We put up and service temporary structures built from printed lattice blocks, and we make most of our field equipment in our own workshop. Placing blocks by hand means scaffolding around a structure too light to lean on. We need a small robot that walks over the lattice like an inchworm, either foot holding while the other moves, and that carries blocks to where they are set.

It works indoors, in dry air, on the end of a supply cable. Our technicians repair it with hand tools and a soldering iron. Landing nodes may be slightly warped, and people sometimes catch hold of the robot, so its joints must survive that.

The lattice is given. Cells are 65 mm cubes. Each face is a diamond of struts 3 mm wide and 2 mm thick, 42 mm a side inside and 48 mm outside. Where cells meet at the middle of an edge they form a node 7 mm square and 6 mm deep. Inside each cell, spokes cross 31 mm below the top.

| Need | Target or limit |
|---|---|
| Volume | 10 robots a year |
| Footing | a patch of 2 x 2 cells, 130 mm square |
| Load carried | three blocks of 0.36 kg |
| Step with that load | 260 mm along, up to 260 mm up or down, feet level, any heading |
| Strength of each joint | 10 N m without breaking |
| Speed of each joint | 50°/s |
| Grip of a foot | closes against 10 N at each end |
| Landing error | finds its cells from 15 mm aside |
| Loss of power | feet keep their hold; joints sink at 10°/s at most |
| Supply | 14 V |
| Mass without blocks | 4 kg at most |
| Parts and bought work | 2,500 euros a robot at most |

## Design

**What a step asks**

1. **Five axes: yaw, pitch, pitch, pitch, yaw.** A foot must reach x, y and z, stand level and take a heading. The pitch axes stay level, so roll needs no axis. With a single yaw, one foot could not choose its heading.

2. **Joints side by side.** Forked joints in one plane would need a second bearing outside each link. I stack the 76 mm modules sideways instead, which puts the yaw axes 90 mm apart. In a 260 mm step both yaws then stand at asin(90/260) = 20°, and the links span 244 mm.

3. **Links of 182 mm.** With both feet down, the longest step needs √(244² + 260²) = 356.5 mm between ankles. Two links give 364 mm; links of 178 mm would fall short.

4. **Torque.** The loaded leg, its ankle module and the blocks weigh about 0.9 + 0.4 + 1.08 = 2.38 kg. At 244 mm that is 5.7 N m. The knee module adds 0.8 and the front block, 137 mm further out, 0.5. That makes 7.0 N m; with looms and heavier pieces I estimate 8.3.

| Axis | Needed in a step | Drive, steady |
|---|---|---|
| Plain ankle | 8.3 N m | 9 N m |
| Knee | under 6, stepping up | 9 |
| Carrier ankle, its foot as base | about 5 | 9 |
| Both yaws | no lifting, but up to 10 N m of tilt | 9 |

**One affordable joint, five times**

5. **Gimbal motor and 144:1 printed gears.** A 20 kg cm hobby servo gives 2 N m. Five bought precision gearheads would take most of the cost aim. A 44 x 17 mm motor gives 0.11 N m steadily: 0.11 x 144 x 0.6 = 9.5 N m with 60% coming through, rated at 9. Its current limit would allow 14 N m for seconds; software stops at 10, which is what a joint has to bear. At 50°/s it turns at 1,200 rpm.

6. **Split-ring planetary, then a spur pair.** Sun 11, stepped planets 12 and 10, fixed ring 35 and turning ring 33 give 36:1 inside a cage 16 mm long. A 12:48 herringbone pair gives the last 4:1. The cage floats so that three planets share the load.

7. **Bearings for tilt.** Two 6804 bearings stand 28 mm apart on a hollow aluminium shaft. A tilt of 10 N m loads each with 10/0.028 = 357 N; they are rated above 2,000 N. A 45 x 55 x 6 mm bearing carries the turning ring.

**A light frame without tooling**

8. **Soldered aluminium cells.** Printed cells would be about forty times less stiff for the same section. Flat 6061-T6 frames, 1.52 and 1.9 mm thick, lock by tabs, the main ones in closed mortises, so metal takes the pull and solder fills the 0.2 mm play. Each face that carries another cell has four M3 screws on a 54 mm circle: 10 N m across it pulls 185 N on one screw.

9. **Two unlike links.** The box link is a closed truss. The wedge link tapers toward the carrier ankle, leaving space in the lane where the plain leg folds in. Stays and struts carry its knee torque to the plate and spines.

10. **A bar behind each gearbox.** Two arms of the rear plate are screwed to a 6.35 mm torque bar on the module's mounting side, so the front plate does not hold the gearbox alone.

**Holding lattice and blocks**

11. **Hooks under four nodes.** At 10 N m of sideways tilt each takes 10/0.065/2 = 77 N. Their toes take half a node, so that the next foot can take the other half. One servo per foot moves two sliders 12 mm through a double crank of 8 mm radius. With the hooks out, the crank is at dead centre, so a push on them cannot turn it. Closing asks 2 x 10 N x 8 mm = 0.16 N m before friction, an estimated 0.32 with it; the servo is rated at 0.5.

12. **Pointed guides.** They reach 30 mm into the cells and lead the foot in.

13. **Three block carriers.** Flared guides seat a block's diamond face; a micro servo turns a four-petal key 45° behind its struts. A rest props the front block.

**Power and cables**

14. **A driver in every joint.** It carries motor and output encoders and limits current to 2.35 A. A relay shorts the motor when power goes. Looms carry 14 V and the bus outside the joints, tied on both sides with slack; slip rings would cost more, and the controller keeps yaw within ±180°.

15. **Round attachment boards in pairs.** Soldered and backed by screws, they part, once the screws are out, by a heater track (not drawn) fed from a bench supply.

**Making**

- Frames, plates, hooks and cheeks: laser-cut 6061-T6. Most are tumbled; the long link frames have their edges broken on a router. Soldered ones are tinned.
- Gears, housings, sliders, cranks, connecting rods, carriers and block rest: nylon powder printing, which makes internal teeth without tooling. Bearing seats get centring ribs and 0.15 mm for epoxy.
- Foot walls, drums and servo blocks: PETG filament, the cheaper print for plain bulky shapes.
- Output shaft: turned aluminium, both bearing seats in one chucking. Guide rods: sawn 4 mm stainless bar.
- Boards: FR4.
- Bought: motors, servos, bearings, steel pins, PTFE-lined bushes, magnets, microcontrollers, plugs and screws.

**Assembly and service**

1. Solder the cages, cells and links before plastic is near.
2. Bond the front bearing; time, grease and fit the planets, then the turning ring; close the gearbox with motor and rear plate. Run it on the bench.
3. Screw the empty cage and torque bar to the previous piece, then slide the gearbox in through the open side.
4. Slide the output gear into mesh, press the shaft and rear bearing, set the circlip and fit the boards.
5. Build the feet, then work along the chain from the carrier leg.
6. Plug in the looms, check slack and calibrate.

The driver and logic boards come out through the same open side. Repair of the gears with hand tools isn't shown: the shaft is pressed into its bearings, and the pinion's ring is bonded into the housing through its own. A way to draw the one and free the other has to be worked out, and the attachment boards need their heater track.

**Check against the brief**

- Volume: met; no piece needs a mould or die.
- Footing: met in size. The sole is 124 x 76 mm, and with the hooks out the foot is 2 x (42 + 22.5) = 129 mm long, so two feet can stand end to end at 130 mm. Toes under whole nodes would reach 138 mm, 4 mm too far at each end. These are shorter and blunter: they reach 3 mm under a node, 2 mm of it flat. Their hold on half a node is to be tested at 77 N, as is their closing under warped nodes, which only a 1 mm slope at the tip eases.
- Load: **missed** on gear strength. Nor is drive torque shown: 8.3 of 9 N m leaves under a tenth on estimates, and covers, wider gears and longer links add weight, so it has to be worked out with them and measured. At 8.3 N m the pinion's teeth bear 30 MPa, above the 28 I allow; gear life to be tested. The wider teeth asked for under joint strength bring this to 23 MPa.
- Step: **missed** at the full height. The robot can stand across it, 356.5 of 364 mm, with the steepest ankle at 125° of 135°. But lifting a foot's guides 30 mm out of the upper step needs √(244² + 290²) = 379 mm. At 260 mm along, a height of three cells, 195 mm, is within reach. The links must grow to 192 mm, which gives 384 and lifts the guides 4 mm clear before the ankle meets its 135°; sag under load, ankle torque and folding room then have to be worked out. For any heading the yaws turn far enough, ±180°, but whether the links clear all three blocks at each must be worked out too.
- Joint strength: **missed**. At 10 N m the pinion carries 2.5/0.009 = 278 N. With a form factor of 0.45 its teeth bear 278/(11.5 x 1.5 x 0.45) = 36 MPa, above the 28 I allow printed nylon. Planets bear about 23 MPa if all three share, and 69 if one carries all. I keep cheap gears, but pinion and wheel must be 15 mm wide: 278/(15 x 1.5 x 0.45) = 27 MPa. That sets the yaw axes 3.5 mm further apart; as 27 of 28 leaves nothing for uneven load, the pinion's teeth and how the planets share have to be tested at 10 N m. With such gears the gearbox must drop 3.5 mm further to slide in under the front plate with the same 0.5 mm to spare, but its ear has only 3.1 mm left above the torque bar and would strike it; its way in and the folding room have to be worked out. Software holds each joint to 10 N m, and the planner bars stretching three blocks out level, which asks nearly 14.
- Speed: to be tested under load.
- Grip: to be tested; 0.32 of 0.5 N m by estimate.
- Landing error: to be tested; I expect about 22 mm along the foot's axes and 16 diagonally.
- Loss of power: the feet lock at dead centre; sinking, estimated at 4°/s, to be tested. There is no brake.
- Supply: met at 14 V. A loaded step draws an estimated 8.1 A through a 10 A fuse; all joints at their drivers' current limit, 5 x 2.35 = 11.8 A, would blow it, so the controller must cap their sum.
- Mass: budget 3.1 kg, perhaps 3.45 as built, before covers, wider gears and longer links add to it; to be weighed with them.
- Cost: not costed; parts and bought work have to be priced against the 2,500 euros before release. Printed gears, one common joint and flat frames serve it.

Other weak spots: the gears are unguarded, and the driver chips run at an estimated 119 °C in air of 45 °C, against a limit of 125. That is too close for an estimate: the driver board needs more copper or a heat sink, then a measurement at full load. A finger can be drawn into the gears, so a fixed cover must close each mesh and clear the links that swing past; the wedge link, now 0.5 mm above the pinion, must stand about 2 mm further out for it. The model that follows has no covers, wider gears, longer links, added driver cooling or heater tracks yet; these, and a way to free the gears for repair, hold up its release. In some poses the wedge link meets the plain leg from about 127° of knee bend, so the planner bars them. A short step of 130 mm along and 130 up can need one foot turned 90°.

design.py (build123d, millimetres) builds the pieces and their assembly, and ends with product, the parts list, where each made piece names the folder of its shop programs. Its other words: bodies: what moves as one, the first standing still; joins: how the copies of a body hold; joints: a tree, each at 0 in the pose drawn; stops: copies that meet at the end of a range; loops: pins that close a linkage; couples: gears, screws, belts and cables; cables: drawn only; order: each copy with the way it comes from, and how far; show: about six seconds of the product at work; stands: false if it is held, hung or bolted down; mounted: what a wall, door or bench holds; carries: the load of its use; yearly: how many are made in a year; spec: the ratings, loads, sizes and flows of such a product; drives: what moves each axis; tools: tool points with their payload. Part 1 of 3:

FILE: design.py
"""Inchworm lattice assembly robot: five geared joints in a chain of sheet-metal cells, with a hooking foot at each end."""
import math
from collections import defaultdict
from functools import cache

from build123d import *


# Lattice
PITCH = 65
BLOCK = 2 * PITCH
STRUT_W, STRUT_T, FLANGE_T = 3, 2, 1
NODE_W, NODE_DEPTH = 7, 6
STAIR = {(0, 0): 2, (1, 0): 1, (2, 0): 0, (0, 1): 2, (0, 2): 3, (-1, 2): 2, (-2, 2): 1, (-2, 3): 0, (-2, 4): 0}  # blocks on each base
BASE_H = 1.5 * PITCH
UPPER_STEP, LOWER_STEP = (0, 0), (2, 0)

# Cells: flat diamond frames on the faces of a cube
CELL = 76
HALF = CELL / 2
SHEET, PLATE, BOARD = 1.52, 1.9, 1.6
TAB, TAB_PLAY = 6, 0.2
LUG, LUG_W, LOCK_TAB = 1.6, 8.8, 5  # a side's lug stands so far over the cell's face, and shuts an end's tab in
LUG_AT = LUG_W / 2 + TAB_PLAY  # off the middle, so that the lugs of stacked cells pass each other
BOLT_R = 27  # every cell face takes four M3 screws on this radius
M3_CLEAR, INSERT_D, INSERT_L, INSERT_HOLE = 3.4, 4, 5, 8.5
NODE, NODE_IN = 14, 22.5  # a corner pad's width, and how near it comes to the middle
RIB, MODULE_RIB, RIB_AT = 3.2, 3.8, 37  # a strut's width, and where its middle line meets the face's axes
SPACER_NODE, SPACER_RIB, SPACER_RIB_AT, SPACER_BAR = 18, 2.6, 41, 4
EYE_D, EYE_HOLE = 7.5, 3.6
DISC_D = 72  # output plate and attachment board
RIM_TAB, RIM_TAB_ANGLE, CLINCH_HOLE, CLINCH_H = (3.5, 18), -40, 4.2, 1.5
BROACH_D, BROACH_SHANK = 5.56, 1.5  # broaching nut M3 for circuit boards
RINGS = [(0, 4.5), (9.5, 11.5), (16, 18), (31.2, 35.4)]  # the attachment board's pads
WINDOW_AT, WINDOW_R, WINDOW_END = 20, 7, 23.5

# Actuator: z is the output axis, z = 0 the outer face of the front plate, the motor drum lies toward +x
SPUR_M, PINION_Z, WHEEL_Z, SPUR_SHIFT, SPUR_PRESSURE, HELIX = 1.5, 12, 48, 0.3, 25, 20
DRUM_X = SPUR_M * (PINION_Z + WHEEL_Z) / 2
RING_M, SUN_Z, PLANET_Z1, PLANET_Z2, RING_PRESSURE = 1.125, 11, 12, 10, 22.5  # the coarsest teeth that give 36:1 inside the thin bearing
FIXED_Z, TURNING_Z = SUN_Z + 2 * PLANET_Z1, SUN_Z + PLANET_Z1 + PLANET_Z2
ORBIT = RING_M * (SUN_Z + PLANET_Z1) / 2
PLANET_SLOTS = (0, 16, 30)  # of the 46 places at which a planet meshes with sun and fixed ring; at the even ones it meshes with the turning ring too
PLANET_ANGLES = [360 * n / (SUN_Z + FIXED_Z) for n in PLANET_SLOTS]
SPUR_RATIO = WHEEL_Z / PINION_Z
SUN_PER_CAGE = 1 + FIXED_Z / SUN_Z
RING_PER_CAGE = 1 - FIXED_Z * PLANET_Z2 / (TURNING_Z * PLANET_Z1)
SPUR_BACKLASH, RING_BACKLASH, PLANET_SHIFT = 0.24, 0.3, 0.3
JOINT_RATED, JOINT_PEAK, JOINT_SPEED = 9, 10, 50  # N m, and degrees a second at the rated torque
JOINT_LOAD = 10  # N m that a joint must bear unbroken
HOUSING_H = 35
FRONT, REAR = -PLATE, -PLATE - HOUSING_H  # the housing's two faces
HUB_R, DRUM_R, DRUM_WAIST_R, MOTOR_ROOM_R = 23, 30, 28.5, 26
EAR_R, EAR_H, HUB_EAR, DRUM_EAR = 4.2, 6, 27, 31.5
NUT_AF, NUT_HEX, NUT_H = 5.5, 2.4, 4
ARM_X, ARM_W, BAR_T = 18, 8, 6.35  # the rear plate's arms, and the torque bar that they are screwed to
ARM_Y = SHEET + BAR_T / 2 - HALF
POST_D, POST_H, HUB_POST, DRUM_POST = 4.6, 3, 20.5, 25
POST_SLOT_W, POST_SLOT_L, POST_ANGLES = POST_D + 0.2, POST_D + 1, (45, -45)  # the posts' slots in the rear plate
VENT_W, VENT_H, VENT_Z, VENT_ANGLES = 15, 13, -26, (-85, 0, 85)
MAIN_BORE, MAIN_OD, MAIN_W = 20, 32, 7  # bearing 6804
THIN_BORE, THIN_OD, THIN_W = 45, 55, 6  # bearing 6709
BOND, SEAT_RIB, SHAFT_PRESS = 0.15, 1, 0.01  # printed bearing seats leave room for epoxy between their centring ribs
SEAT_ROOM = 0.3  # the rear seat is so much deeper than its bearing, so that the circlip's groove is free however the print comes out
MOTOR_D, MOTOR_H, MOTOR_BOLT_R, MOTOR_PILOT = 44, 17, 9.5, 12
MAGNET_D, MAGNET_H, MAGNET_FACE = 6, 2.5, -39.7
BELL = REAR + MOTOR_H
CAGE_LOW, CAGE_PLATE, CAGE_H, CAGE_D, END_PLAY = -18, 1.3, 16, 35, 0.3
PLANET_W = CAGE_H / 2 - CAGE_PLATE - END_PLAY
PLANET_LOW = CAGE_LOW + CAGE_PLATE + END_PLAY
PLANET_STEP = PLANET_LOW + PLANET_W
PIN_D, PIN_SEAT, PILOT_D, BUSH_D, BUSH_L = 3, 3.08, 19.4, 4.5, 3
STEP_GAP = 2 * END_PLAY  # keeps each half of a planet off the other half's wheels
RING_ROOF, RING_TOP, PINION_SINK = CAGE_LOW + CAGE_H + END_PLAY, 1.6, 2
SUN_FLANGE, SCREW_SINK = CAGE_LOW - END_PLAY, 0.1
GEAR_LOW, GEAR_W, GEAR_TOP = 2, 11.5, 14
SHAFT_COLLAR, SHAFT_BORE, SHAFT_BORE_END, HUB_FLANGE, HUB_FLANGE_T, HUB_BOLT_R = 22, 17, -30, 40, 3, 15.5
CLIP_T, CLIP_GROOVE, CLIP_SLOT, CLIP_LUG, CLIP_W, CLIP_GAP = 1.2, 19, 1.3, 4, 2.6, 3.6  # circlip DIN 471 20 x 1.2
CAP_T, CAP_BORE, CAP_SEAT = 1.4, 48, 53
DRIVER_R, DRIVER_Z = 28, REAR - PLATE - POST_H
HEADER_Y, HEADER_PINS, SOCKET_H, HEADER_H, PIN_PITCH = 17, 15, 8.5, 2.5, 2.54
KEY_PIN = 9  # this pin is left out and its hole is plugged, so that the logic board goes on one way only
PLUG_AT, BUS_AT, PHASES_AT = [(58, -6.5), (58, 6.5)], [(54.5, -13), (54.5, 13)], (67.2, 0)
XT30, XT30_PITCH, XT30_HOLE, XT30_SOCKET_H, XT30_PLUG_H = (10.2, 5.2), 5, 1.8, 9, 10
XT60, XT60_PITCH, XT60_HOLE, XT60_SOCKET_H = (15.6, 8.2), 7.2, 4.5, 14
FEATHER = (50.8, 22.9)

# Links
LINK = 182
BOX_END = LINK - HALF - 2 * BOARD  # each link ends in a pair of attachment boards
WEDGE_END = BOX_END - PLATE  # inner face of the wedge link's base
SPINE_GAP, SPINE_TIP, SPINE_NODE, SPINE_CHORD = 9, -36, 88, 4
SPINE_FEET, SPINE_LUGS = (-33, 45, 125), (24, 52)
PLATE_SLOT, STRUT_TAB, STRUT_POST, RIB_LOW, RIB_TAB = 6, 4, 9, 6, 4
BOX_MID = (HALF + BOX_END) / 2
CORNER_R = 0.5  # on the outer corners of the long frames, which are not tumbled

# Foot: origin in the middle of the sole, y along it
FOOT_L, FOOT_WALL, DECK = 124, 7, 43
WALL_Y, WALL_BOLT = (FOOT_L - FOOT_WALL) / 2, 31
TIER_H = CELL - DECK - 2 * PLATE
FOOT_DRUM_D, FOOT_DRUM_WALL, PEG_D = 75, 2.5, 2.4
ROD_D, ROD_L, ROD_X, ROD_Z, NOTCH_X, NOTCH_H = 4, 123, 28.5, 11.5, 31, 7
SERVO_BLOCK_W, SERVO_BLOCK_LOW = 25, 6
KEEPER, KEEPER_X, KEEPER_BOLT = (18, 9, 3.04), 31.7, 3.5
CRANK_R, CRANK_T, STROKE, PIVOT_D, PIVOT_L = 8, 14, 12, 4, 6
LEG_Y, LEG_W, LEG_IN, LEG_OUT, LEG_TIP, LEG_POINT, LEG_TOP = 42, 18, 22.5, 31, -30, 14, 39.5
BEAM_W, BEAM_H, CON_ROD_T = 12, 8, PIVOT_L - 0.3
CON_ROD_L = LEG_Y - CRANK_R
CRANK_SWING = math.degrees(math.acos(((LEG_Y - STROKE) ** 2 + CRANK_R ** 2 - CON_ROD_L ** 2) / (2 * (LEG_Y - STROKE) * CRANK_R)))
HOOK_T, HOOK_REACH, HOOK_ROOT, HOOK_KEEL, HOOK_TOP = 3.04, 22.5, -3, -26, 34  # the toes stay inside the foot's own 130 mm
CHEEK_BOLTS, HOOK_HOLE = [(0, 30), (-3.5, -10), (3.5, -10)], 2.3
HOOK_PLAY = 0.3  # round the shank in its printed bed; the three screws place the hook
REST_Y, REST_BOLT_X, REST_W, REST_T = 48, 30, 8, 5

# Block carrier: z points out of the cell face
CARRIER_R, CARRIER_H, CARRIER_EARS, GUIDE_REACH, GUIDE_H = 35, 34, 21.3, 33, 44
CARRIER_BOSS, PETAL_R, PETAL_FLAT, KEY_T = 4, 23, 22, 5
SEAT_R, SEAT_L, SEAT_H, SEAT_T = 24.2, 30, 3, 2.5  # 0.2 clear of the struts of a lattice cell's face

# Servos: length, width, length over ears, hole pitch, holes across, case above and below the ears, axis from the end, collar, its height, spline, horn's top, length, width, thickness
FOOT_SERVO = dict(length=40.4, width=20, ears=54.5, holes=49.5, across=10, hole=4.4, up=10, down=26.7, axis=10.1, collar=13, collar_h=1.6, spline=5.9, top=16.6, horn=(20, 6, 2), screw=3)
MICRO_SERVO = dict(length=22.8, width=12.2, ears=32.3, holes=27.8, across=0, hole=2, up=6.8, down=15.9, axis=6.1, collar=11.6, collar_h=4, spline=4.8, top=15, horn=(18, 4, 1.5), screw=2)
EAR_T = 2.5
CRANK_LOW = DECK - FOOT_SERVO["top"] + FOOT_SERVO["horn"][2] - CRANK_T  # the connecting rods lie under this, level with the guide rods
FOOT_SERVO_RATED, FOOT_SERVO_STALL = 0.5, 1.5  # N m at 5 V

# Small boards
GRIPPER_BOARD, GRIPPER_PLUG, MASTER_BOARD, SPACER_H = (63, 30), (-16, 8), (64, 46), 5
STANDOFF = SPACER_H + BOARD
GRIPPER_BUS, SERVO_PINS = (-16, 0), [(x, -7) for x in (9, 13, 17)]
MASTER_PLUGS, MASTER_BUS, MASTER_INLET = [(x, 17) for x in (3, -10)], [(x, 9) for x in (3, -10)], (17, -9)
VOLTS, MOTOR_AMPS = 14, 1.6
YAW_LOOM, PITCH_LOOM, TIE_W, TIE_T, TIE_HEAD = 8, 6, 2.5, 1, (3.6, 4.7, 5)

OUTPUT_STACK = GEAR_TOP + PLATE  # from a module's front face to the next cell
YAW_STACK = OUTPUT_STACK + 2 * BOARD
SIDESTEP = CELL + GEAR_TOP  # between the two yaw axes, along the pitch axes
STEP_X, STEP_Z = BLOCK * (LOWER_STEP[0] - UPPER_STEP[0]), BLOCK * (STAIR[UPPER_STEP] - STAIR[LOWER_STEP])
YAW = math.degrees(math.asin(SIDESTEP / STEP_X))
SPAN = STEP_X * math.cos(math.radians(YAW))
KNEE = 2 * math.degrees(math.acos(math.hypot(SPAN, STEP_Z) / (2 * LINK)))
LEAN = math.degrees(math.atan2(SPAN, STEP_Z)) - KNEE / 2  # the wedge link from upright


def polar(r, degrees, x=0):
    return (x + r * math.cos(math.radians(degrees)), r * math.sin(math.radians(degrees)))


FACE_BOLTS = [polar(BOLT_R, a) for a in (0, 90, 180, 270)]
EARS = [(polar(HUB_EAR, a), a) for a in (90, 180, 270)] + [(polar(DRUM_EAR, a, DRUM_X), a) for a in (45, -45)]
POSTS = [(-HUB_POST, 0)] + [polar(DRUM_POST, a, DRUM_X) for a in POST_ANGLES]
HUB_BOLTS = [polar(HUB_BOLT_R, a) for a in (0, 90, 180, 270)]
ARM_BOLTS = [(ARM_X, ARM_Y), (-ARM_X, ARM_Y)]
BELL_BOLTS = [polar(MOTOR_BOLT_R, a) for a in (0, 120, 240)]
CRANK_PINS = [(CRANK_R, 0), (-CRANK_R, 0)]
PEGS = [polar((FOOT_DRUM_D - FOOT_DRUM_WALL) / 2, a) for a in (45, 225)]
MOTOR_BOLTS = [polar(MOTOR_BOLT_R, a) for a in (45, 135, 225, 315)]
MAGNET_SEATS = [polar(BOLT_R, a) for a in (45, 135, 225, 315)]
WALL_BOLTS = [(x, y) for y in (WALL_Y, -WALL_Y) for x in (WALL_BOLT, -WALL_BOLT)]
UP = (Align.CENTER, Align.CENTER, Align.MIN)
DOWN = (Align.CENTER, Align.CENTER, Align.MAX)
CUT = Mode.SUBTRACT


# ---------------------------------------------------------------- sketches and features that several pieces share

def bar(a, b, width):
    """A strut with round ends from a to b."""
    with BuildSketch() as sketch:
        with Locations(((a[0] + b[0]) / 2, (a[1] + b[1]) / 2)):
            SlotCenterToCenter(math.dist(a, b), width, rotation=math.degrees(math.atan2(b[1] - a[1], b[0] - a[0])))
    return sketch.sketch


def diamond(rib=RIB, at=RIB_AT, node=NODE, stretch=0):
    """Four struts between four corner pads, on a cell's face; stretch lengthens it at both ends along x."""
    with BuildSketch() as sketch:
        for sx in (1, -1):
            for sy in (1, -1):
                add(bar((sx * (at + stretch - 5), sy * 5), (sx * 5, sy * (at - 5)), rib))
        for angle, more in ((0, stretch), (90, 0), (180, stretch), (270, 0)):
            with Locations(Rot(Z=angle) * Pos(more, 0)):
                Polygon((NODE_IN, -3), (NODE_IN + 4, -node / 2), (HALF, -node / 2), (HALF, node / 2), (NODE_IN + 4, node / 2), (NODE_IN, 3), align=None)
    return sketch.sketch


def notch(angle):
    """What a pad's edge loses to take the next frame's tab."""
    with BuildSketch() as sketch:
        with Locations(Rot(Z=angle) * Pos(HALF, 0)):
            Rectangle(2 * SHEET, TAB + TAB_PLAY)
    return sketch.sketch


def shoulders(angle, tab=TAB, aside=0):
    """What a pad's edge loses to leave a tab."""
    with BuildSketch() as sketch:
        with Locations(Rot(Z=angle) * Pos(HALF, 0)):
            Rectangle(2 * SHEET, 24)
            with Locations((0, aside)):
                Rectangle(2 * SHEET, tab, mode=CUT)
    return sketch.sketch


def with_lugs(frame, *edges):
    """A side with a closed mortise for a cell end's tab at each (angle, distance), so that a pull goes through metal and the solder only fills the play."""
    near, far = LUG_W / 2 - LUG_AT, -LUG_W / 2 - LUG_AT
    with BuildSketch() as sketch:
        add(frame)
        for angle, at in edges:
            with Locations(Rot(Z=angle) * Pos(at, 0)):
                Polygon((LUG, near), (-9, near), (-9, -NODE / 2), (-5, far), (LUG, far), align=None)
                Polygon((-PLATE, near), (LUG, near), (LUG, 12), (-PLATE, 12), align=None, mode=CUT)  # room for the next cell's lug
                with Locations((-PLATE / 2, -LUG_AT)):
                    Rectangle(PLATE + TAB_PLAY, LOCK_TAB + TAB_PLAY, mode=CUT)
    return sketch.sketch


def outer_corners(face):
    """The corners of a frame's outline that stand out at about a right angle."""
    metal = lambda v: sum(face.is_inside(Vector(v) + polar(0.2, angle)) for angle in range(10, 360, 45))
    return [v for v in face.outer_wire().vertices() if metal(v) < 3]


def face_holes(d=M3_CLEAR):
    with BuildSketch() as sketch:
        with Locations(*FACE_BOLTS):
            Circle(d / 2)
    return sketch.sketch


def output_windows():
    with BuildSketch() as sketch:
        with PolarLocations(WINDOW_AT, 4, 45):
            Circle(WINDOW_R)
        Rectangle(2 * WINDOW_END, 2 * WINDOW_END, rotation=45, mode=Mode.INTERSECT)
        fillet([v for v in sketch.vertices() if math.hypot(v.X, v.Y) > WINDOW_END], 1.5)
    return sketch.sketch


def twin_outline(hub, drum):
    """The actuator's figure of eight: hub and drum, with a hollow waist."""
    with BuildSketch() as sketch:
        Circle(hub)
        with Locations((DRUM_X, 0)):
            Circle(drum)
        fillet([v for v in sketch.vertices() if abs(v.Y) > 1], 14)
    return sketch.sketch


def ears():
    with BuildSketch() as sketch:
        for at, angle in EARS:
            with Locations(Pos(*at) * Rot(Z=angle) * Pos(-3, 0)):
                SlotCenterToCenter(6, 2 * EAR_R)
    return sketch.sketch


def gear_outline(module, teeth, backlash, shift=0.0, tip=1.0, root=1.25, phase=0.0, pressure=20):
    """Involute teeth with a tooth on +x; with negative backlash, the hollow of a ring gear."""
    pitch, angle = module * teeth / 2, math.radians(pressure)
    base, outer, inner = pitch * math.cos(angle), pitch + module * (tip + shift), pitch - module * (root - shift)
    involute = lambda a: math.tan(a) - a
    thickness = module * (math.pi / 2 + 2 * shift * math.tan(angle)) - backlash / 2
    half = lambda r: math.degrees(thickness / (2 * pitch) + involute(angle) - involute(math.acos(min(base / r, 1))))
    start = max(base, inner)
    edges = []
    for k in range(teeth):
        middle, step = phase + 360 * k / teeth, 360 / teeth
        flank = lambda r, side: polar(r, middle + side * half(r))
        radii = (start, (start + outer) / 2, outer)
        if inner < base:
            edges.append(Edge.make_line(flank(inner, -1), flank(start, -1)))
        edges.append(Edge.make_three_point_arc(*[flank(r, -1) for r in radii]))
        edges.append(Edge.make_three_point_arc(flank(outer, -1), polar(outer, middle), flank(outer, 1)))
        edges.append(Edge.make_three_point_arc(*[flank(r, 1) for r in radii[::-1]]))
        if inner < base:
            edges.append(Edge.make_line(flank(start, 1), flank(inner, 1)))
        edges.append(Edge.make_three_point_arc(flank(inner, 1), polar(inner, middle + step / 2), polar(inner, middle + step - half(inner))))
    return Face(Wire(edges))


def ring_hollow(teeth):
    """The rings and the sun give all of the backlash, so that the planets' teeth stay thick."""
    return gear_outline(RING_M, teeth, -2 * RING_BACKLASH, PLANET_SHIFT, tip=1.15, root=0.8, pressure=RING_PRESSURE)


def planet_outline(teeth):
    """Shifted outward for a thick root, and stubbed for a printable tip."""
    return gear_outline(RING_M, teeth, 0, PLANET_SHIFT, tip=0.8, root=1.15, pressure=RING_PRESSURE)


def herringbone(teeth, shift, hand, phase=0.0):
    """A spur stage wheel whose stub teeth sweep back both ways from its middle plane."""
    twist = hand * math.degrees(GEAR_W / 2 * math.tan(math.radians(HELIX)) / (SPUR_M * teeth / 2))
    middle = Pos(Z=GEAR_LOW + GEAR_W / 2) * gear_outline(SPUR_M, teeth, SPUR_BACKLASH, shift, 0.9, 1.1, phase, SPUR_PRESSURE)
    halves = [Solid.extrude_linear_with_rotation(middle, (0, 0, GEAR_LOW + GEAR_W / 2), (0, 0, way * GEAR_W / 2), way * twist) for way in (1, -1)]
    skin = [f for half in halves for f in half.faces() if not (f.is_planar and abs(f.center().Z - GEAR_LOW - GEAR_W / 2) < 0.01)]
    return Solid(Shell(skin)).fix()


def turned(*profile):
    """The section of a round piece from (radius, z) corners."""
    with BuildSketch(Plane.XZ) as sketch:
        Polygon(*profile, align=None)
    return sketch.sketch


# ---------------------------------------------------------------- cell frames and links, laser-cut

def make_cell_end():
    """Thicker than the sides: its pads carry a leg's bending moment from the screws out to the tabs."""
    with BuildPart() as frame:
        with BuildSketch():
            add(diamond(node=SPACER_NODE))
            for angle in (0, 90, 180, 270):
                add(shoulders(angle, LOCK_TAB, -LUG_AT), mode=CUT)
            add(face_holes(), mode=CUT)
        extrude(amount=PLATE)
    return frame.part


def cell_side(frame, *holes):
    with BuildPart() as side:
        with BuildSketch():
            add(with_lugs(frame, (90, HALF), (270, HALF)))
            add([shoulders(0), notch(180), face_holes(), *holes], mode=CUT)
        extrude(amount=SHEET)
    return side.part


def make_module_side():
    return cell_side(diamond(MODULE_RIB))


def barred_diamond(rib, at, node, *bars):
    """A diamond with an eye on each strut, and a bar from pad to pad at each of the angles."""
    with BuildSketch() as sketch:
        add(diamond(rib, at, node))
        for angle in bars:
            Rectangle(2 * BOLT_R, SPACER_BAR, rotation=angle)
        with GridLocations(at, at, 2, 2):
            Circle(EYE_D / 2)
            Circle(EYE_HOLE / 2, mode=CUT)
    return sketch.sketch


def make_braced_side():
    """For the carrier leg's yaw cage, through which the whole robot stands on that foot."""
    return cell_side(barred_diamond(MODULE_RIB, RIB_AT, NODE, 0, 90))


def make_spacer_side():
    with BuildSketch() as holes:
        with PolarLocations(HALF - 6.5, 4):
            with GridLocations(1, 10, 1, 2):
                Circle(1.1)
    return cell_side(barred_diamond(SPACER_RIB, SPACER_RIB_AT, SPACER_NODE, 0), holes.sketch)


def lugged_diamond(stretch=0):
    """A wider diamond with a pierced lug along each strut."""
    with BuildSketch() as sketch:
        add(diamond(5, RIB_AT, SPACER_NODE, stretch))
        for sx in (1, -1):
            for sy in (1, -1):
                slope = math.degrees(math.atan2(-sy * (RIB_AT - 10), sx * (RIB_AT + stretch - 10)))
                with Locations(Pos(sx * (RIB_AT + stretch) / 2, sy * RIB_AT / 2) * Rot(Z=slope) * Pos(0, sx * sy * 1.6)):
                    RectangleRounded(16, 7, 1)
                    with GridLocations(9, 1, 2, 1):
                        Circle(1.1, mode=CUT)
    return sketch.sketch


def make_wedge_plate():
    waist = (HALF + WEDGE_END) / 2
    with BuildPart() as plate:
        with BuildSketch() as outline:
            add(lugged_diamond())
            with Locations(((BOLT_R + WEDGE_END) / 2, 0)):
                Rectangle(WEDGE_END - BOLT_R, SPACER_NODE)
            for side in (1, -1):
                with Locations((WEDGE_END / 2, side * (HALF - 1.5))):
                    Rectangle(WEDGE_END, 3)
                add(bar((HALF + 8, side * 6), (waist, side * (HALF - 5)), RIB))
                add(bar((WEDGE_END - 8, side * 6), (waist, side * (HALF - 5)), RIB))
                with Locations((waist, side * (HALF - 7.5))):
                    Circle(6.5)
                    Circle(M3_CLEAR / 2, mode=CUT)
            with Locations((WEDGE_END, 0)):
                Rectangle(2 * PLATE, TAB)
            with Locations((SPINE_NODE, HALF), (SPINE_NODE, -HALF)):
                Rectangle(TAB, 2 * SHEET)
            with Locations((waist - 2, 0)):
                SlotOverall(56, PLATE_SLOT, mode=CUT)
            for at in SPINE_FEET:
                with Locations((at, 0)):
                    with GridLocations(1, SPINE_GAP + SHEET, 1, 2):
                        Rectangle(TAB + TAB_PLAY, SHEET + TAB_PLAY, mode=CUT)
            add(face_holes(), mode=CUT)
            fillet(outer_corners(outline.face()), CORNER_R)
        extrude(amount=SHEET)
    return plate.part


def make_wedge_spine():
    """x along the link, y away from the wedge plate."""
    tip, top = (SPINE_TIP, SHEET + SPINE_CHORD), (WEDGE_END, CELL)
    edge = lambda x: tip[1] + (x - tip[0]) * (top[1] - tip[1]) / (top[0] - tip[0]) - SPINE_CHORD * 1.1
    low, back, rib = SHEET + SPINE_CHORD, WEDGE_END - SPINE_CHORD - 1, SPINE_CHORD
    with BuildPart() as spine:
        with BuildSketch():
            Polygon((SPINE_TIP, SHEET), (WEDGE_END, SHEET), top, tip, align=None)
            with BuildSketch(mode=CUT) as windows:
                Polygon((-8, low), (HALF, low), (SPINE_NODE - 18, HALF - 6), (SPINE_NODE - 30, edge(SPINE_NODE - 30)), (-8, edge(-8)), align=None)
                Polygon((HALF + 2 * rib, low), (back - 2 * rib, low), (SPINE_NODE, HALF - 8), (SPINE_NODE - 12, HALF - 8), align=None)
                Polygon((back, low + rib / 2), (back, HALF - rib / 2), (SPINE_NODE + 12, HALF - rib / 2), (SPINE_NODE + 8, HALF - 8), align=None)
                Polygon((SPINE_NODE + 12, HALF + rib / 2), (back, HALF + rib / 2), (back, edge(back)), (SPINE_NODE + 12, edge(SPINE_NODE + 12)), align=None)
                fillet(windows.vertices(), 1.5)
            with Locations(*[(at, SHEET) for at in SPINE_FEET]):
                Rectangle(TAB, 2 * SHEET)
            with Locations(*[(WEDGE_END, at) for at in SPINE_LUGS]):
                Rectangle(2 * PLATE, TAB)
            with Locations((SPINE_NODE, HALF)):
                Rectangle(TAB + TAB_PLAY, SHEET + TAB_PLAY, mode=CUT)
        extrude(amount=SHEET)
    return spine.part


def make_wedge_strut():
    """x along the link, y from its middle plane."""
    foot, head = SPINE_GAP / 2 + SHEET, HALF - RIB / 2
    with BuildPart() as strut:
        with BuildSketch():
            add(bar((SPINE_NODE + 2, foot + 2.2), (WEDGE_END - STRUT_POST + 1, head), RIB))
            with Locations((SPINE_NODE, foot + 2)):
                Rectangle(TAB + 5, 4)
            with Locations((SPINE_NODE, foot)):
                Rectangle(TAB, 2 * SHEET)
            with Locations((WEDGE_END - STRUT_POST / 2, head)):
                Rectangle(STRUT_POST, RIB)
            with Locations((WEDGE_END - STRUT_POST / 2, HALF)):
                Rectangle(STRUT_TAB, 2 * SHEET)
        extrude(amount=SHEET)
    return strut.part


def make_wedge_stay():
    """Takes the knee's torque from a side node of the base down to the wedge plate's waist, through closed mortises; x along the link, y away from the plate."""
    head, end = WEDGE_END - STRUT_POST, BOX_END + LUG
    with BuildPart() as stay:
        with BuildSketch():
            add(bar((SPINE_NODE + 4, 4), (WEDGE_END - 3, HALF - 3), SPACER_BAR))
            Polygon((SPINE_NODE - 7, 0), (SPINE_NODE + 7, 0), (SPINE_NODE + 14, 11), (SPINE_NODE + 3, 12.5), (SPINE_NODE - 3, 12.5), align=None)
            Polygon((head, HALF - 7), (WEDGE_END - 5, HALF - 7), (end, HALF - 5), (end, HALF + 5), (WEDGE_END - 3, HALF + 5), (head, HALF + 3), align=None)
            for at, size in (((SPINE_NODE, 0), (TAB + TAB_PLAY, 2 * SHEET)), ((SPINE_NODE, RIB_LOW + RIB_TAB / 2), (SHEET + TAB_PLAY, RIB_TAB + TAB_PLAY)),
                             ((WEDGE_END - STRUT_POST / 2, HALF), (STRUT_TAB + TAB_PLAY, SHEET + TAB_PLAY)), ((WEDGE_END + PLATE / 2, HALF), (PLATE + TAB_PLAY, TAB + TAB_PLAY))):
                with Locations(at):
                    Rectangle(*size, mode=CUT)
        extrude(amount=SHEET)
    return stay.part


def make_wedge_rib():
    """Stands across the link at its waist, through the spines' windows, from stay to stay; y away from the plate."""
    post, apex = (SPINE_GAP - TAB_PLAY) / 2, HALF - 9.5
    with BuildPart() as rib:
        with BuildSketch():
            Polygon((0, 0), ((PLATE_SLOT - TAB_PLAY) / 2, 0), ((PLATE_SLOT - TAB_PLAY) / 2, SHEET), (post, SHEET), (post, RIB_LOW), (HALF + SHEET, RIB_LOW), (HALF + SHEET, RIB_LOW + RIB_TAB),
                    (HALF, RIB_LOW + RIB_TAB), (HALF, RIB_LOW + RIB_TAB + 2), (post + 3, apex), (post, apex), (post, HALF + 3), (0, HALF + 3), align=None)
            with BuildSketch(mode=CUT) as window:
                Polygon((post, RIB_LOW + RIB), (HALF - 3, RIB_LOW + RIB), (post, apex - 2.5), align=None)
                fillet(window.vertices(), 1)
            mirror(about=Plane.YZ)
        extrude(amount=SHEET)
    return rib.part


def make_wedge_base():
    """The wedge plate meets its -y edge. It takes clinch nuts, as no spanner reaches between the spines."""
    with BuildPart() as base:
        with BuildSketch():
            RectangleRounded(CELL, CELL, 1.5)
            RectangleRounded(CELL - 6, CELL - 6, 2, mode=CUT)
            add(diamond(node=SPACER_NODE))
            Rectangle(SPACER_NODE, CELL)
            SlotOverall(16, 6, rotation=90, mode=CUT)
            for at in SPINE_LUGS:
                with Locations((0, at - HALF)):
                    with GridLocations(SPINE_GAP + SHEET, 1, 2, 1):
                        Rectangle(SHEET + TAB_PLAY, TAB + TAB_PLAY, mode=CUT)
            with GridLocations(CELL, 1, 2, 1):
                Rectangle(2 * SHEET, TAB)
            add([notch(270), face_holes(CLINCH_HOLE)], mode=CUT)
        extrude(amount=PLATE)
    return base.part


def box_side(pattern, edge):
    """One side of the box link: a square cell on the knee axis and a long one after it."""
    with BuildSketch() as cells:
        add(pattern())
        with Locations((BOX_MID, 0)):
            add(pattern(stretch=BOX_END - BOX_MID - HALF))
        with Locations(((BOX_END - HALF) / 2, 0)):
            Rectangle(LINK - 16, SPACER_BAR)
        with Locations((HALF, 0)):
            Rectangle(8, SPACER_NODE)
    with BuildPart() as side:
        with BuildSketch() as outline:
            add(with_lugs(cells.sketch, (180, HALF), (0, BOX_END)))
            for at in (0, BOX_MID):
                with Locations((at, 0)):
                    add([edge(90), edge(270)], mode=CUT)
            with Locations((HALF, LUG_AT)):
                Rectangle(PLATE + TAB_PLAY, LOCK_TAB + TAB_PLAY, mode=CUT)
            with Locations((BOX_MID, BOLT_R), (BOX_MID, -BOLT_R), (CELL - BOLT_R, 0), (BOX_END - HALF + BOLT_R, 0)):
                Circle(M3_CLEAR / 2, mode=CUT)
            add(face_holes(), mode=CUT)
            fillet(outer_corners(outline.face()), CORNER_R)
        extrude(amount=SHEET)
    return side.part


def make_box_web():
    return box_side(lugged_diamond, shoulders)


def make_box_chord():
    return box_side(diamond, notch)


def make_output_plate():
    with BuildPart() as plate:
        with BuildSketch():
            Circle(DISC_D / 2)
            Circle(9, mode=CUT)
            add([output_windows(), face_holes()], mode=CUT)
            with PolarLocations(15, 2, 90):
                Circle(1.6, mode=CUT)
            with PolarLocations(30, 4, 45):
                SlotOverall(12, 2.2, rotation=90, mode=CUT)
            for angle in (20, 70):
                with PolarLocations(32, 4, angle):
                    Circle(1.1, mode=CUT)
        extrude(amount=PLATE)
    return plate.part


# ---------------------------------------------------------------- actuator

def actuator_plate(bore, *arms):
    with BuildSketch() as sketch:
        add([twin_outline(HUB_R + 1.5, DRUM_R), ears(), *arms])
        Circle(bore / 2, mode=CUT)
    return sketch.sketch


def bonded_seat(d, way):
    """The section of a printed bearing seat, a bore if way is 1 and a journal if it is -1: six ribs centre the ring, and epoxy takes up the print's scatter."""
    with BuildSketch() as sketch:
        Circle(d / 2 + way * BOND)
        with PolarLocations(d / 2 + way * SEAT_RIB, 6, 30):
            Circle(SEAT_RIB, mode=CUT if way > 0 else Mode.ADD)
    return sketch.sketch


def make_front_plate():
    with BuildPart() as plate:
        with BuildSketch():
            add(actuator_plate(MAIN_OD - 5))
            for angle in (90, 180, 270):
                with Locations(Rot(Z=angle)):
                    Polygon((16, -17), (HALF - SHEET, -NODE / 2), (HALF, -NODE / 2), (HALF, SPACER_NODE / 2), (HALF - SHEET, SPACER_NODE / 2), (16, 17), align=None)
                add(shoulders(angle, LOCK_TAB, LUG_AT), mode=CUT)
            with Locations((DRUM_X, 0)):
                Circle(CAP_SEAT / 2, mode=CUT)
            with Locations(*[at for at, _ in EARS]):
                Circle(M3_CLEAR / 2, mode=CUT)
        extrude(amount=PLATE)
    return plate.part


def make_rear_plate():
    """Two arms take the joint's torque to the torque bar. The motor's pilot sits in a reamed hole.
    The housing's three posts stand in slots that point at the motor's axis, so that the sun stays central however the print shrinks."""
    edge, inner, outer = SHEET - HALF + TAB_PLAY, ARM_X - ARM_W / 2, ARM_X + ARM_W / 2
    with BuildSketch() as arms:
        Polygon((inner, edge), (outer, edge), (outer, -6), (10, -20), (inner, -27), align=None)
        mirror(about=Plane.YZ)
    with BuildPart() as plate:
        with BuildSketch():
            add(actuator_plate(MAIN_OD + 1, arms.sketch))  # the bore passes the press's anvil, and then the rear bearing
            with Locations(*ARM_BOLTS, *[at for at, _ in EARS]):
                Circle(M3_CLEAR / 2, mode=CUT)
            with Locations((-HUB_POST / 2, 0)):
                SlotOverall(HUB_POST + POST_SLOT_L, POST_SLOT_W, mode=CUT)  # this one runs out into the bore
            with Locations((DRUM_X, 0)):
                with Locations(*[Rot(Z=angle) * Pos(DRUM_POST, 0) for angle in POST_ANGLES]):
                    SlotOverall(POST_SLOT_L, POST_SLOT_W, mode=CUT)
                Circle(MOTOR_PILOT / 2, mode=CUT)
                with Locations(*MOTOR_BOLTS):
                    Circle(1.45, mode=CUT)
                with PolarLocations(18, 4):
                    SlotOverall(15, 8, rotation=90, mode=CUT)
        extrude(amount=PLATE)
    return plate.part


def make_torque_bar():
    """Lies inside a cage's mounting side, under two of its screws, and arches over the housing's ear; y toward the module's rear."""
    land, lug = -HALF - REAR, ARM_X + ARM_W / 2 + 0.5
    back, arch, end = land - EAR_H, land - EAR_H - 0.5, BOLT_R + 4
    with BuildPart() as torque_bar:
        with BuildSketch() as outline:
            Polygon((0, arch), (5, arch), (ARM_X - 5, land), (lug, land), (lug, 4), (end, 4), (end, -4), (lug, back), (ARM_X - 4, back), (6, arch - 3.5), (0, arch - 3.5), align=None)
            mirror(about=Plane.YZ)
            fillet([v for v in outline.vertices() if abs(v.X) > BOLT_R], 2)
        extrude(amount=BAR_T)
        with Locations(*[(*at, BAR_T) for at in FACE_BOLTS[::2]]):
            Hole(M3_CLEAR / 2)
        with BuildSketch(Plane.XZ):
            with Locations((ARM_X, BAR_T / 2), (-ARM_X, BAR_T / 2)):
                Circle(1.5)
        extrude(amount=2 * EAR_H, mode=CUT)
    return torque_bar.part


def make_housing():
    with BuildPart() as housing:
        extrude(Pos(Z=REAR) * twin_outline(HUB_R, DRUM_WAIST_R), HOUSING_H)
        for low, band in ((FRONT - EAR_H, (FRONT - THIN_W - 1.5, THIN_W + 1.5)), (REAR, (REAR, 4))):
            extrude(Pos(Z=low) * ears(), EAR_H)
            with Locations((DRUM_X, 0, band[0])):
                Cylinder(DRUM_R, band[1], align=UP)
        # Bearing seats with lead-ins, the room between them, and the motor's room
        for x, d, face, depth in ((0, MAIN_OD, FRONT, -MAIN_W), (0, MAIN_OD, REAR, MAIN_W + SEAT_ROOM), (DRUM_X, THIN_OD, FRONT, -THIN_W)):
            extrude(Pos(x, 0, face) * bonded_seat(d, 1), depth, dir=(0, 0, 1), mode=CUT)
            revolve(Pos(x, 0) * turned((0, face), (d / 2 + 0.4, face), (d / 2 - 0.1, face + math.copysign(0.5, depth)), (0, face + math.copysign(0.5, depth))), Axis((x, 0, 0), (0, 0, 1)), mode=CUT)
        shoulder, room = MAIN_OD / 2 - 1.5, MAIN_OD / 2 + 1.5
        revolve(turned((0, FRONT - MAIN_W), (shoulder, FRONT - MAIN_W), (shoulder, FRONT - MAIN_W - 2), (room, FRONT - MAIN_W - 3),
                       (room, REAR + MAIN_W + 3), (shoulder, REAR + MAIN_W + 2), (shoulder, REAR + MAIN_W), (0, REAR + MAIN_W)), Axis.Z, mode=CUT)
        with Locations((DRUM_X, 0, PLANET_STEP - STEP_GAP)):
            Cylinder(MOTOR_ROOM_R, FRONT - THIN_W - PLANET_STEP + STEP_GAP, align=UP, mode=CUT)
        with BuildSketch(Plane.XY.offset(REAR)):
            with Locations((DRUM_X, 0)):
                Circle(MOTOR_ROOM_R)
            with Locations(*POSTS[1:]):
                Circle(POST_D / 2 + 0.2, mode=CUT)
        extrude(amount=PLANET_LOW - REAR, mode=CUT)
        extrude(Pos(DRUM_X, 0, PLANET_LOW) * ring_hollow(FIXED_Z), PLANET_W, mode=CUT)
        for angle in VENT_ANGLES:
            with BuildSketch(Plane((DRUM_X, 0, VENT_Z), polar(1, angle + 90), polar(1, angle))):
                RectangleRounded(VENT_W, VENT_H, 3)
            extrude(amount=DRUM_R + 1, mode=CUT)
        with Locations(*[(*at, FRONT) for at, _ in EARS]):
            Hole(INSERT_D / 2, HOUSING_H)  # each ear takes an insert
        # Posts that locate the rear plate and carry the driver board
        with Locations(*[(*at, DRIVER_Z) for at in POSTS]):
            Cylinder(POST_D / 2, REAR - DRIVER_Z, align=UP)
            Cylinder(0.85, 7, align=UP, mode=CUT)
    return housing.part


def make_drum_cap():
    with BuildPart() as cap:
        with BuildSketch():
            Circle(DRUM_R)
            with PolarLocations(DRUM_EAR, 2, -45, 180):
                Circle(EAR_R)
                Circle(M3_CLEAR / 2, mode=CUT)
        extrude(amount=CAP_T)
        Cylinder(CAP_SEAT / 2 - 0.2, PLATE - 0.4, align=DOWN)
        Hole(CAP_BORE / 2)
    return cap.part


def make_sun_gear():
    teeth = gear_outline(RING_M, SUN_Z, 2 * RING_BACKLASH, -PLANET_SHIFT, 0.9, 1.15, 180 / SUN_Z, RING_PRESSURE)
    with BuildPart() as sun:
        with Locations((0, 0, BELL)):
            Cylinder(ORBIT + PIN_D / 2, SUN_FLANGE - BELL, align=UP)  # carries the cage and shuts its pins in
            Cylinder(1.95, 2, align=DOWN)  # pilot in the motor's hollow shaft
        with Locations(*[(*at, SUN_FLANGE) for at in BELL_BOLTS]):
            CounterSinkHole(1.1, 2.25 + SCREW_SINK, counter_sink_angle=90)
        extrude(Pos(Z=SUN_FLANGE) * teeth, PLANET_STEP - STEP_GAP - SUN_FLANGE)
    return sun.part


def make_planet():
    with BuildPart() as planet:
        extrude(planet_outline(PLANET_Z1), PLANET_W)
        extrude(Pos(Z=PLANET_W) * planet_outline(PLANET_Z2), PLANET_W)
        Hole(PIN_D / 2 + 0.3)
        with Locations((0, 0, 0), (0, 0, 2 * PLANET_W - BUSH_L)):
            Cylinder(BUSH_D / 2 + 0.05, BUSH_L, align=UP, mode=CUT)
        with Locations((0, 0, 2 * PLANET_W)):
            with PolarLocations(4.4, 2):
                Box(2.4, 0.6, 0.5, align=DOWN, mode=CUT)  # timing lines on the two teeth that both halves share
    return planet.part


def make_planet_cage():
    """It floats, so that three planets share the load. They are in time when each one's line shows along its sight notch."""
    pins = [polar(ORBIT, angle) for angle in PLANET_ANGLES]
    with BuildPart() as cage:
        Cylinder(CAGE_D / 2, CAGE_H, align=UP)
        with BuildSketch(Plane.XY.offset(CAGE_PLATE)):
            with Locations(*pins):
                Circle(9)
        extrude(amount=2 * PLANET_W + 2 * END_PLAY, mode=CUT)
        Hole(PILOT_D / 2 + END_PLAY)
        with Locations(*pins):
            Hole(PIN_SEAT / 2)
        with BuildSketch(Plane.XY.offset(CAGE_H)):
            with Locations(*[(x + math.copysign(7, x), y) for x, y in pins]):
                SlotOverall(8, 1.8)
        extrude(amount=-CAGE_PLATE, mode=CUT)
    return cage.part


def make_turning_ring():
    low, seat, shoulder = PLANET_STEP + STEP_GAP, THIN_BORE / 2, FRONT - THIN_W
    with BuildPart() as ring:
        revolve(turned((0, low), (seat + 1.2, low), (seat + 1.2, shoulder), (seat - BOND, shoulder), (seat - BOND, RING_TOP - 0.6), (seat - BOND - 0.6, RING_TOP), (7.4, RING_TOP), (7, GEAR_LOW), (0, GEAR_LOW)), Axis.Z)
        extrude(Pos(Z=shoulder) * bonded_seat(THIN_BORE, -1), THIN_W)
        extrude(Pos(Z=low) * ring_hollow(TURNING_Z), RING_ROOF - low, mode=CUT)
        # A boss stiffens the roof under the overhung pinion, and keeps the cage near its place
        boss = RING_ROOF - CAGE_PLATE - END_PLAY
        revolve(turned((0, RING_ROOF), (PILOT_D / 2, RING_ROOF), (PILOT_D / 2, boss + 0.4), (PILOT_D / 2 - 0.4, boss), (0, boss)), Axis.Z)
        add(herringbone(PINION_Z, SPUR_SHIFT, -1, 180 / PINION_Z))
        with Locations((0, 0, GEAR_LOW + GEAR_W)):
            CounterBoreHole(0.85, 2.3, PINION_SINK, 15.8)  # a screw runs through the pinion's neck
            with PolarLocations(4.6, 3):
                Hole(1.1, 4)
    return ring.part


def make_output_gear():
    with BuildPart() as gear:
        add(herringbone(WHEEL_Z, -SPUR_SHIFT, 1))
        with Locations((0, 0, GEAR_LOW + GEAR_W)):
            Cylinder(32.5, GEAR_TOP - GEAR_LOW - GEAR_W, align=UP)
        extrude(Pos(Z=GEAR_LOW) * output_windows(), GEAR_TOP, mode=CUT)
        # A groove clears the housing's screw heads, and pockets between the spokes save weight
        revolve(turned((BOLT_R - 4.5, GEAR_LOW), (BOLT_R + 3.5, GEAR_LOW), (BOLT_R + 3.5, GEAR_LOW + 2), (BOLT_R - 4.5, GEAR_LOW + 2)), Axis.Z, mode=CUT)
        with BuildSketch(Plane.XY.offset(GEAR_LOW)):
            Circle(BOLT_R + 3.5)
            Circle(BOLT_R - 1.5, mode=CUT)
            with PolarLocations(0, 2, 0, 180):
                Rectangle(CELL, 14, mode=CUT)
        extrude(amount=GEAR_W - 2, mode=CUT)
        with Locations((0, 0, GEAR_TOP)):
            CounterBoreHole(SHAFT_COLLAR / 2 + 0.1, HUB_FLANGE / 2 + 0.2, HUB_FLANGE_T)
            with Locations(*FACE_BOLTS):
                Hole(INSERT_D / 2, INSERT_HOLE)
        with Locations(*[(*at, GEAR_TOP - HUB_FLANGE_T) for at in HUB_BOLTS]):
            Hole(INSERT_D / 2, INSERT_L + 1.5)
    return gear.part


def make_output_shaft():
    """Hollow, with a flange that takes the robot's overturning moment from the gear to both bearings; its shut end holds the encoder's magnet."""
    seat, groove, collar, bore, pocket = (MAIN_BORE + SHAFT_PRESS) / 2, CLIP_GROOVE / 2, SHAFT_COLLAR / 2, SHAFT_BORE / 2, MAGNET_D / 2 + 0.05
    under = GEAR_TOP - HUB_FLANGE_T
    with BuildPart() as shaft:
        revolve(turned((0, MAGNET_FACE + MAGNET_H), (pocket, MAGNET_FACE + MAGNET_H), (pocket, MAGNET_FACE), (seat - 0.4, MAGNET_FACE), (seat, MAGNET_FACE + 0.4), (seat, REAR - CLIP_SLOT),
                       (groove, REAR - CLIP_SLOT), (groove, REAR), (seat, REAR), (seat, FRONT), (collar - 0.3, FRONT), (collar, FRONT + 0.3), (collar, under), (HUB_FLANGE / 2, under),
                       (HUB_FLANGE / 2, GEAR_TOP), (bore, GEAR_TOP), (bore, SHAFT_BORE_END), (0, SHAFT_BORE_END - bore / math.tan(math.radians(59)))), Axis.Z)
        with Locations(*[(*at, GEAR_TOP) for at in HUB_BOLTS]):
            CounterSinkHole(M3_CLEAR / 2, 3.35 + SCREW_SINK, counter_sink_angle=90)
    return shaft.part


# ---------------------------------------------------------------- foot

def ear_holes(servo):
    middle = servo["axis"] - servo["length"] / 2
    return [(middle + side * servo["holes"] / 2, y) for side in (1, -1) for y in sorted({servo["across"] / 2, -servo["across"] / 2})]


def servo_room(servo, length="length"):
    with BuildSketch() as sketch:
        with Locations((servo["axis"] - servo["length"] / 2, 0)):
            Rectangle(servo[length] + 0.5, servo["width"] + 0.5)
    return sketch.sketch


def horn_pocket(servo):
    with BuildSketch() as sketch:
        SlotOverall(servo["horn"][0] + 0.3, servo["horn"][1] + 0.3)
        Circle(servo["spline"] / 2 + 1.7)
    return sketch.sketch


def foot_plate():
    with BuildSketch() as sketch:
        RectangleRounded(CELL, FOOT_L, 1.5)
        with Locations(*WALL_BOLTS):
            Circle(M3_CLEAR / 2, mode=CUT)
        with GridLocations(26, 93, 2, 2):
            RectangleRounded(20, 11, 3, mode=CUT)
    return sketch.sketch


def make_foot_deck():
    with BuildPart() as deck:
        with BuildSketch():
            add(foot_plate())
            add(servo_room(FOOT_SERVO), mode=CUT)
            with Locations((FOOT_SERVO["axis"], 0)):
                SlotOverall(9, 4.6, mode=CUT)  # passes the root of the servo's lead
            with Locations(*ear_holes(FOOT_SERVO)[:2], (REST_BOLT_X, REST_Y), (REST_BOLT_X, -REST_Y)):
                Circle(M3_CLEAR / 2, mode=CUT)
        extrude(amount=PLATE)
    return deck.part


def make_foot_top():
    with BuildPart() as top:
        with BuildSketch():
            add(foot_plate())
            add(face_holes(), mode=CUT)
            RectangleRounded(28, 28, 4, rotation=45, mode=CUT)
            with Locations(*PEGS):
                Circle(PEG_D / 2 + 0.15, mode=CUT)
            with PolarLocations(HALF - SHEET / 2, 4):
                with Locations((0, -LUG_AT)):
                    Rectangle(SHEET + 3 * TAB_PLAY, LUG_W + 3 * TAB_PLAY, mode=CUT)  # for the cell's lugs
        extrude(amount=PLATE)
    return top.part


def make_lower_wall():
    with BuildPart() as wall:
        Box(CELL, FOOT_WALL, DECK, align=UP)
        chamfer(wall.edges().filter_by(Axis.Z), 1)
        with BuildSketch(Plane.XZ):
            for side in (1, -1):
                with Locations((side * HALF, ROD_Z)):
                    SlotCenterToCenter(2 * (HALF - ROD_X), ROD_D + 0.1)
                    Rectangle(2 * (HALF - NOTCH_X), NOTCH_H)
        extrude(amount=FOOT_WALL, both=True, mode=CUT)
        with Locations((WALL_BOLT, 0, DECK), (-WALL_BOLT, 0, DECK)):
            Hole(INSERT_D / 2, INSERT_HOLE + 1)
    return wall.part


def make_upper_wall():
    with BuildPart() as wall:
        Box(CELL, FOOT_WALL, TIER_H, align=UP)
        chamfer(wall.edges().filter_by(Axis.Z), 1)
        with GridLocations(2 * WALL_BOLT, 1, 2, 1):
            Hole(M3_CLEAR / 2)
    return wall.part


def make_foot_drum():
    with BuildPart() as drum:
        Cylinder(FOOT_DRUM_D / 2, TIER_H, align=UP)
        Hole(FOOT_DRUM_D / 2 - FOOT_DRUM_WALL)
        with Locations(*[(*at, TIER_H) for at in PEGS]):
            Cylinder(PEG_D / 2, PLATE - 0.2, align=UP)
    return drum.part

def make_servo_block():
    """A bridge between the guide rods: the servo hangs in it with its horn down, over the crank."""
    with BuildPart() as block:
        with Locations((0, 0, SERVO_BLOCK_LOW)):
            Box(FOOT_DRUM_D, SERVO_BLOCK_W, DECK - SERVO_BLOCK_LOW, align=UP)
        Box(2 * (ROD_X - 5), SERVO_BLOCK_W, CRANK_LOW + CRANK_T + 0.6, align=UP, mode=CUT)
        extrude(Pos(Z=DECK) * servo_room(FOOT_SERVO), -FOOT_SERVO["up"] - 0.5, mode=CUT)
        Box(FOOT_SERVO["horn"][0] + 0.5, FOOT_SERVO["width"] + 0.5, DECK, align=UP, mode=CUT)  # lets the horn through
        extrude(Pos(Z=DECK - EAR_T) * servo_room(FOOT_SERVO, "ears"), EAR_T, mode=CUT)
        with Locations(*[(*at, DECK - EAR_T) for at in ear_holes(FOOT_SERVO)[2:]]):
            Cylinder(2, EAR_T - 0.25, align=UP)
        with Locations(*[(*at, DECK - EAR_T) for at in ear_holes(FOOT_SERVO)[:2]]):
            Hole(1.15, 10)
        for side in (1, -1):
            with Locations((side * ROD_X, 0, ROD_Z)):
                Cylinder(ROD_D / 2 + 0.05, SERVO_BLOCK_W, rotation=(90, 0, 0), mode=CUT)
            # The keeper slides up into a slot and shows through a window
            with Locations((side * (KEEPER_X + KEEPER[2] / 2), 0, ROD_Z + KEEPER[1] / 2)):
                Box(KEEPER[2] + 0.2, KEEPER[0] + 0.3, ROD_Z, align=DOWN, mode=CUT)
            with Locations((side * HALF, 0, ROD_Z + KEEPER[1] / 2)):
                Box(2 * (HALF - KEEPER_X), KEEPER[0] - 4, ROD_Z, align=DOWN, mode=CUT)
            with Locations((side * (ROD_X + 3), KEEPER_BOLT, ROD_Z), (side * (ROD_X + 3), -KEEPER_BOLT, ROD_Z)):
                Cylinder(M3_CLEAR / 2, 6, rotation=(0, 90, 0), mode=CUT)
    return block.part


def make_rod_keeper():
    with BuildPart() as keeper:
        with BuildSketch():
            RectangleRounded(*KEEPER[:2], 1)
            with GridLocations(2 * KEEPER_BOLT, 1, 2, 1):
                Circle(1.5, mode=CUT)
        extrude(amount=KEEPER[2])
    return keeper.part


def make_guide_rod():
    with BuildPart() as rod:
        Cylinder(ROD_D / 2, ROD_L)
    return rod.part


def hook_shank(play=0.0):
    with BuildSketch() as sketch:
        Polygon((-6 - play, HOOK_ROOT), (6 + play, HOOK_ROOT), (3 + play, HOOK_TOP + play), (-3 - play, HOOK_TOP + play), align=None)
    return sketch.sketch


def make_slider():
    """Two pointed guides on a beam, which is pushed in its middle and level with the rods; y = 0 in the middle of the guides, +y toward the foot's end."""
    inner, outer = SERVO_BLOCK_W / 2 + STROKE - LEG_Y, WALL_Y - FOOT_WALL / 2 - LEG_Y  # the bores run from stop to stop, and are greased
    with BuildPart() as slider:
        for side in (1, -1):
            with BuildSketch(Plane.YZ.offset(side * LEG_IN)) as guide:
                Polygon((-LEG_W / 2, LEG_TOP), (-LEG_W / 2, LEG_TIP + LEG_POINT), (0, LEG_TIP - 1), (LEG_W / 2, LEG_TIP + LEG_POINT), (LEG_W / 2, LEG_TOP), align=None)
                fillet([v for v in guide.vertices() if v.Y < 0], 1)
            extrude(amount=side * (LEG_OUT - LEG_IN))
            with BuildSketch(Plane.XZ):  # the point tapers across the foot too
                Polygon(*[(side * x, z) for x, z in ((LEG_IN, LEG_TIP + LEG_POINT - 2), (LEG_OUT - 1.5, LEG_TIP - 1), (LEG_IN, LEG_TIP - 1))][::side], align=None)
            extrude(amount=LEG_W, both=True, mode=CUT)
            with Locations((side * (LEG_OUT + HOOK_T / 2), 0, HOOK_ROOT)):
                Box(HOOK_T, LEG_W - 2, HOOK_TOP + 2 - HOOK_ROOT, align=UP)  # pad that beds the hook's shank and carries the cheek
            with Locations((side * ROD_X, (inner + outer) / 2, ROD_Z)):
                Cylinder(ROD_D / 2 + 2.2, outer - inner, rotation=(90, 0, 0))
                Cylinder(ROD_D / 2 + 0.13, outer - inner, rotation=(90, 0, 0), mode=CUT)
            extrude(Plane.YZ.offset(side * LEG_OUT) * hook_shank(HOOK_PLAY), HOOK_T, dir=(side, 0, 0), mode=CUT)
            with Locations((side * LEG_OUT, 0, ROD_Z)):
                Box(3, 9.8, 3.4, mode=CUT)  # no skin is left between bore and shank
            with BuildSketch(Plane.YZ.offset(side * LEG_OUT)):
                with Locations(*CHEEK_BOLTS):
                    Circle(0.85)
            extrude(amount=-side * (LEG_OUT - LEG_IN), mode=CUT)
        with Locations((0, 0, CRANK_LOW)):
            Box(2 * LEG_IN, BEAM_W, BEAM_H, align=UP)
            Hole(INSERT_D / 2)
    return slider.part


def make_hook():
    """x toward the foot's end, y up; the toe's flat passes under the near half of a node of the lattice, and the keel slides off a strut that it lands on."""
    flat = -NODE_DEPTH
    with BuildPart() as hook:
        with BuildSketch() as outline:
            Polygon((HOOK_REACH, flat - 1.2), (HOOK_REACH - 1, flat), (10, flat), (8.5, HOOK_ROOT), (-7, HOOK_ROOT), (-7, -15), (3, HOOK_KEEL - 2), (HOOK_REACH, flat - 2.5), align=None)
            fillet(outline.vertices().sort_by(Axis.Y)[0], 4)
            add(hook_shank())
            with Locations(*CHEEK_BOLTS):
                Circle(HOOK_HOLE / 2, mode=CUT)
        extrude(amount=HOOK_T)
    return hook.part


def make_cheek():
    with BuildPart() as cheek:
        with BuildSketch() as outline:
            Polygon((-7.5, -15), (7.5, -15), (3.3, 35), (-3.3, 35), align=None)
            fillet(outline.vertices(), 3)
            with Locations(*CHEEK_BOLTS):
                Circle(1.25, mode=CUT)
        extrude(amount=PLATE)
    return cheek.part


def make_crank():
    # Double crank that stands at dead centre when the hooks are out
    with BuildPart() as crank:
        with BuildSketch():
            SlotOverall(2 * CRANK_R + 9, 13)
            Circle(M3_CLEAR / 2, mode=CUT)
        extrude(amount=CRANK_T)
        with Locations(*[(*at, CRANK_T) for at in CRANK_PINS]):
            Hole(INSERT_D / 2, INSERT_HOLE)
        extrude(horn_pocket(FOOT_SERVO), FOOT_SERVO["horn"][2], mode=CUT)
    return crank.part


def make_connecting_rod():
    # From a crank pin to the middle of a slider's beam
    with BuildPart() as rod:
        with BuildSketch():
            add(bar((0, 0), (CON_ROD_L, 0), 4.5))
            with Locations((0, 0), (CON_ROD_L, 0)):
                Circle(PIVOT_D / 2 + 2.2)
                Circle(PIVOT_D / 2 + 0.1, mode=CUT)
        extrude(amount=CON_ROD_T)
    return rod.part


def make_block_rest():
    reach, outer, inner = HALF + CARRIER_H, REST_Y + REST_W / 2, REST_Y - REST_W / 2
    arm = [(reach, inner - 4), (HALF + 2, outer), (REST_BOLT_X - 5, outer), (REST_BOLT_X - 5, inner), (HALF + 1, inner), (reach - REST_W, inner - 9)]
    with BuildPart() as rest:
        with BuildSketch() as outline:
            Polygon(*arm, *[(x, -y) for x, y in arm[::-1]], align=None)
            fillet(outline.vertices(), 3)
            with Locations((REST_BOLT_X, REST_Y), (REST_BOLT_X, -REST_Y)):
                Circle(M3_CLEAR / 2, mode=CUT)
        extrude(amount=REST_T)
    return rest.part


# ---------------------------------------------------------------- block carrier

def make_carrier_body():
    side = CARRIER_R * math.sqrt(2)  # fits the diamond face of a lattice cell
    wall = 3.5
    with BuildPart() as body:
        for low, high, width in ((0, 4, 6), (CARRIER_H - 6, 6, wall)):
            with BuildSketch(Plane.XY.offset(low)):
                Rectangle(side, side, rotation=45)
                Rectangle(2 * CARRIER_R - 6, 2 * CARRIER_R - 6, mode=Mode.INTERSECT)
                RectangleRounded(side - 2 * width, side - 2 * width, 4, rotation=45, mode=CUT)
            extrude(amount=high)
        # Four pillars, each running out into a flared guide that leads a cell's strut down to a long, upright seat
        for angle in (45, 135, 225, 315):
            with BuildSketch(Plane((0, 0, 0), polar(1, angle), polar(1, angle - 90))):
                Polygon((side / 2 - wall, 4), (side / 2, 4), (side / 2, CARRIER_H - 6), (side / 2 - wall, CARRIER_H - 6), align=None)
            extrude(amount=10, both=True)
            with BuildSketch(Plane((0, 0, 0), polar(1, angle), polar(1, angle - 90))):
                Polygon((side / 2 - 1, CARRIER_H - 20), (GUIDE_REACH, GUIDE_H - 3), (GUIDE_REACH - 0.5, GUIDE_H), (GUIDE_REACH - 2.5, GUIDE_H), (SEAT_R + 0.8, CARRIER_H + SEAT_H), (SEAT_R + 0.8, CARRIER_H), (side / 2 - 1, CARRIER_H), align=None)
            extrude(amount=6, both=True)
            with BuildSketch(Plane((0, 0, 0), polar(1, angle), polar(1, angle - 90))):
                Polygon((SEAT_R, CARRIER_H - 6), (SEAT_R + SEAT_T, CARRIER_H - 3), (SEAT_R + SEAT_T, CARRIER_H + SEAT_H), (SEAT_R + 0.8, CARRIER_H + SEAT_H), (SEAT_R, CARRIER_H + SEAT_H - 1), align=None)
            extrude(amount=SEAT_L / 2, both=True)
        Box(2 * BOLT_R, MICRO_SERVO["width"], 4, align=UP)
        for x, _ in ear_holes(MICRO_SERVO):
            with Locations((x + math.copysign(0.8, x), 0, 0)):
                Box(6, MICRO_SERVO["width"], CARRIER_EARS, align=UP)
            with Locations((x, 0, CARRIER_EARS)):
                Hole(0.75, 7)
        with Locations((9, 0, 4)):
            Box(10, 6, 9, align=UP, mode=CUT)  # way of the servo lead
        with Locations(*FACE_BOLTS):
            Cylinder(3.6, CARRIER_BOSS, align=UP)
        with Locations(*[(*at, CARRIER_H) for at in FACE_BOLTS]):
            CounterBoreHole(M3_CLEAR / 2, 3.05, CARRIER_H - CARRIER_BOSS)
    return body.part
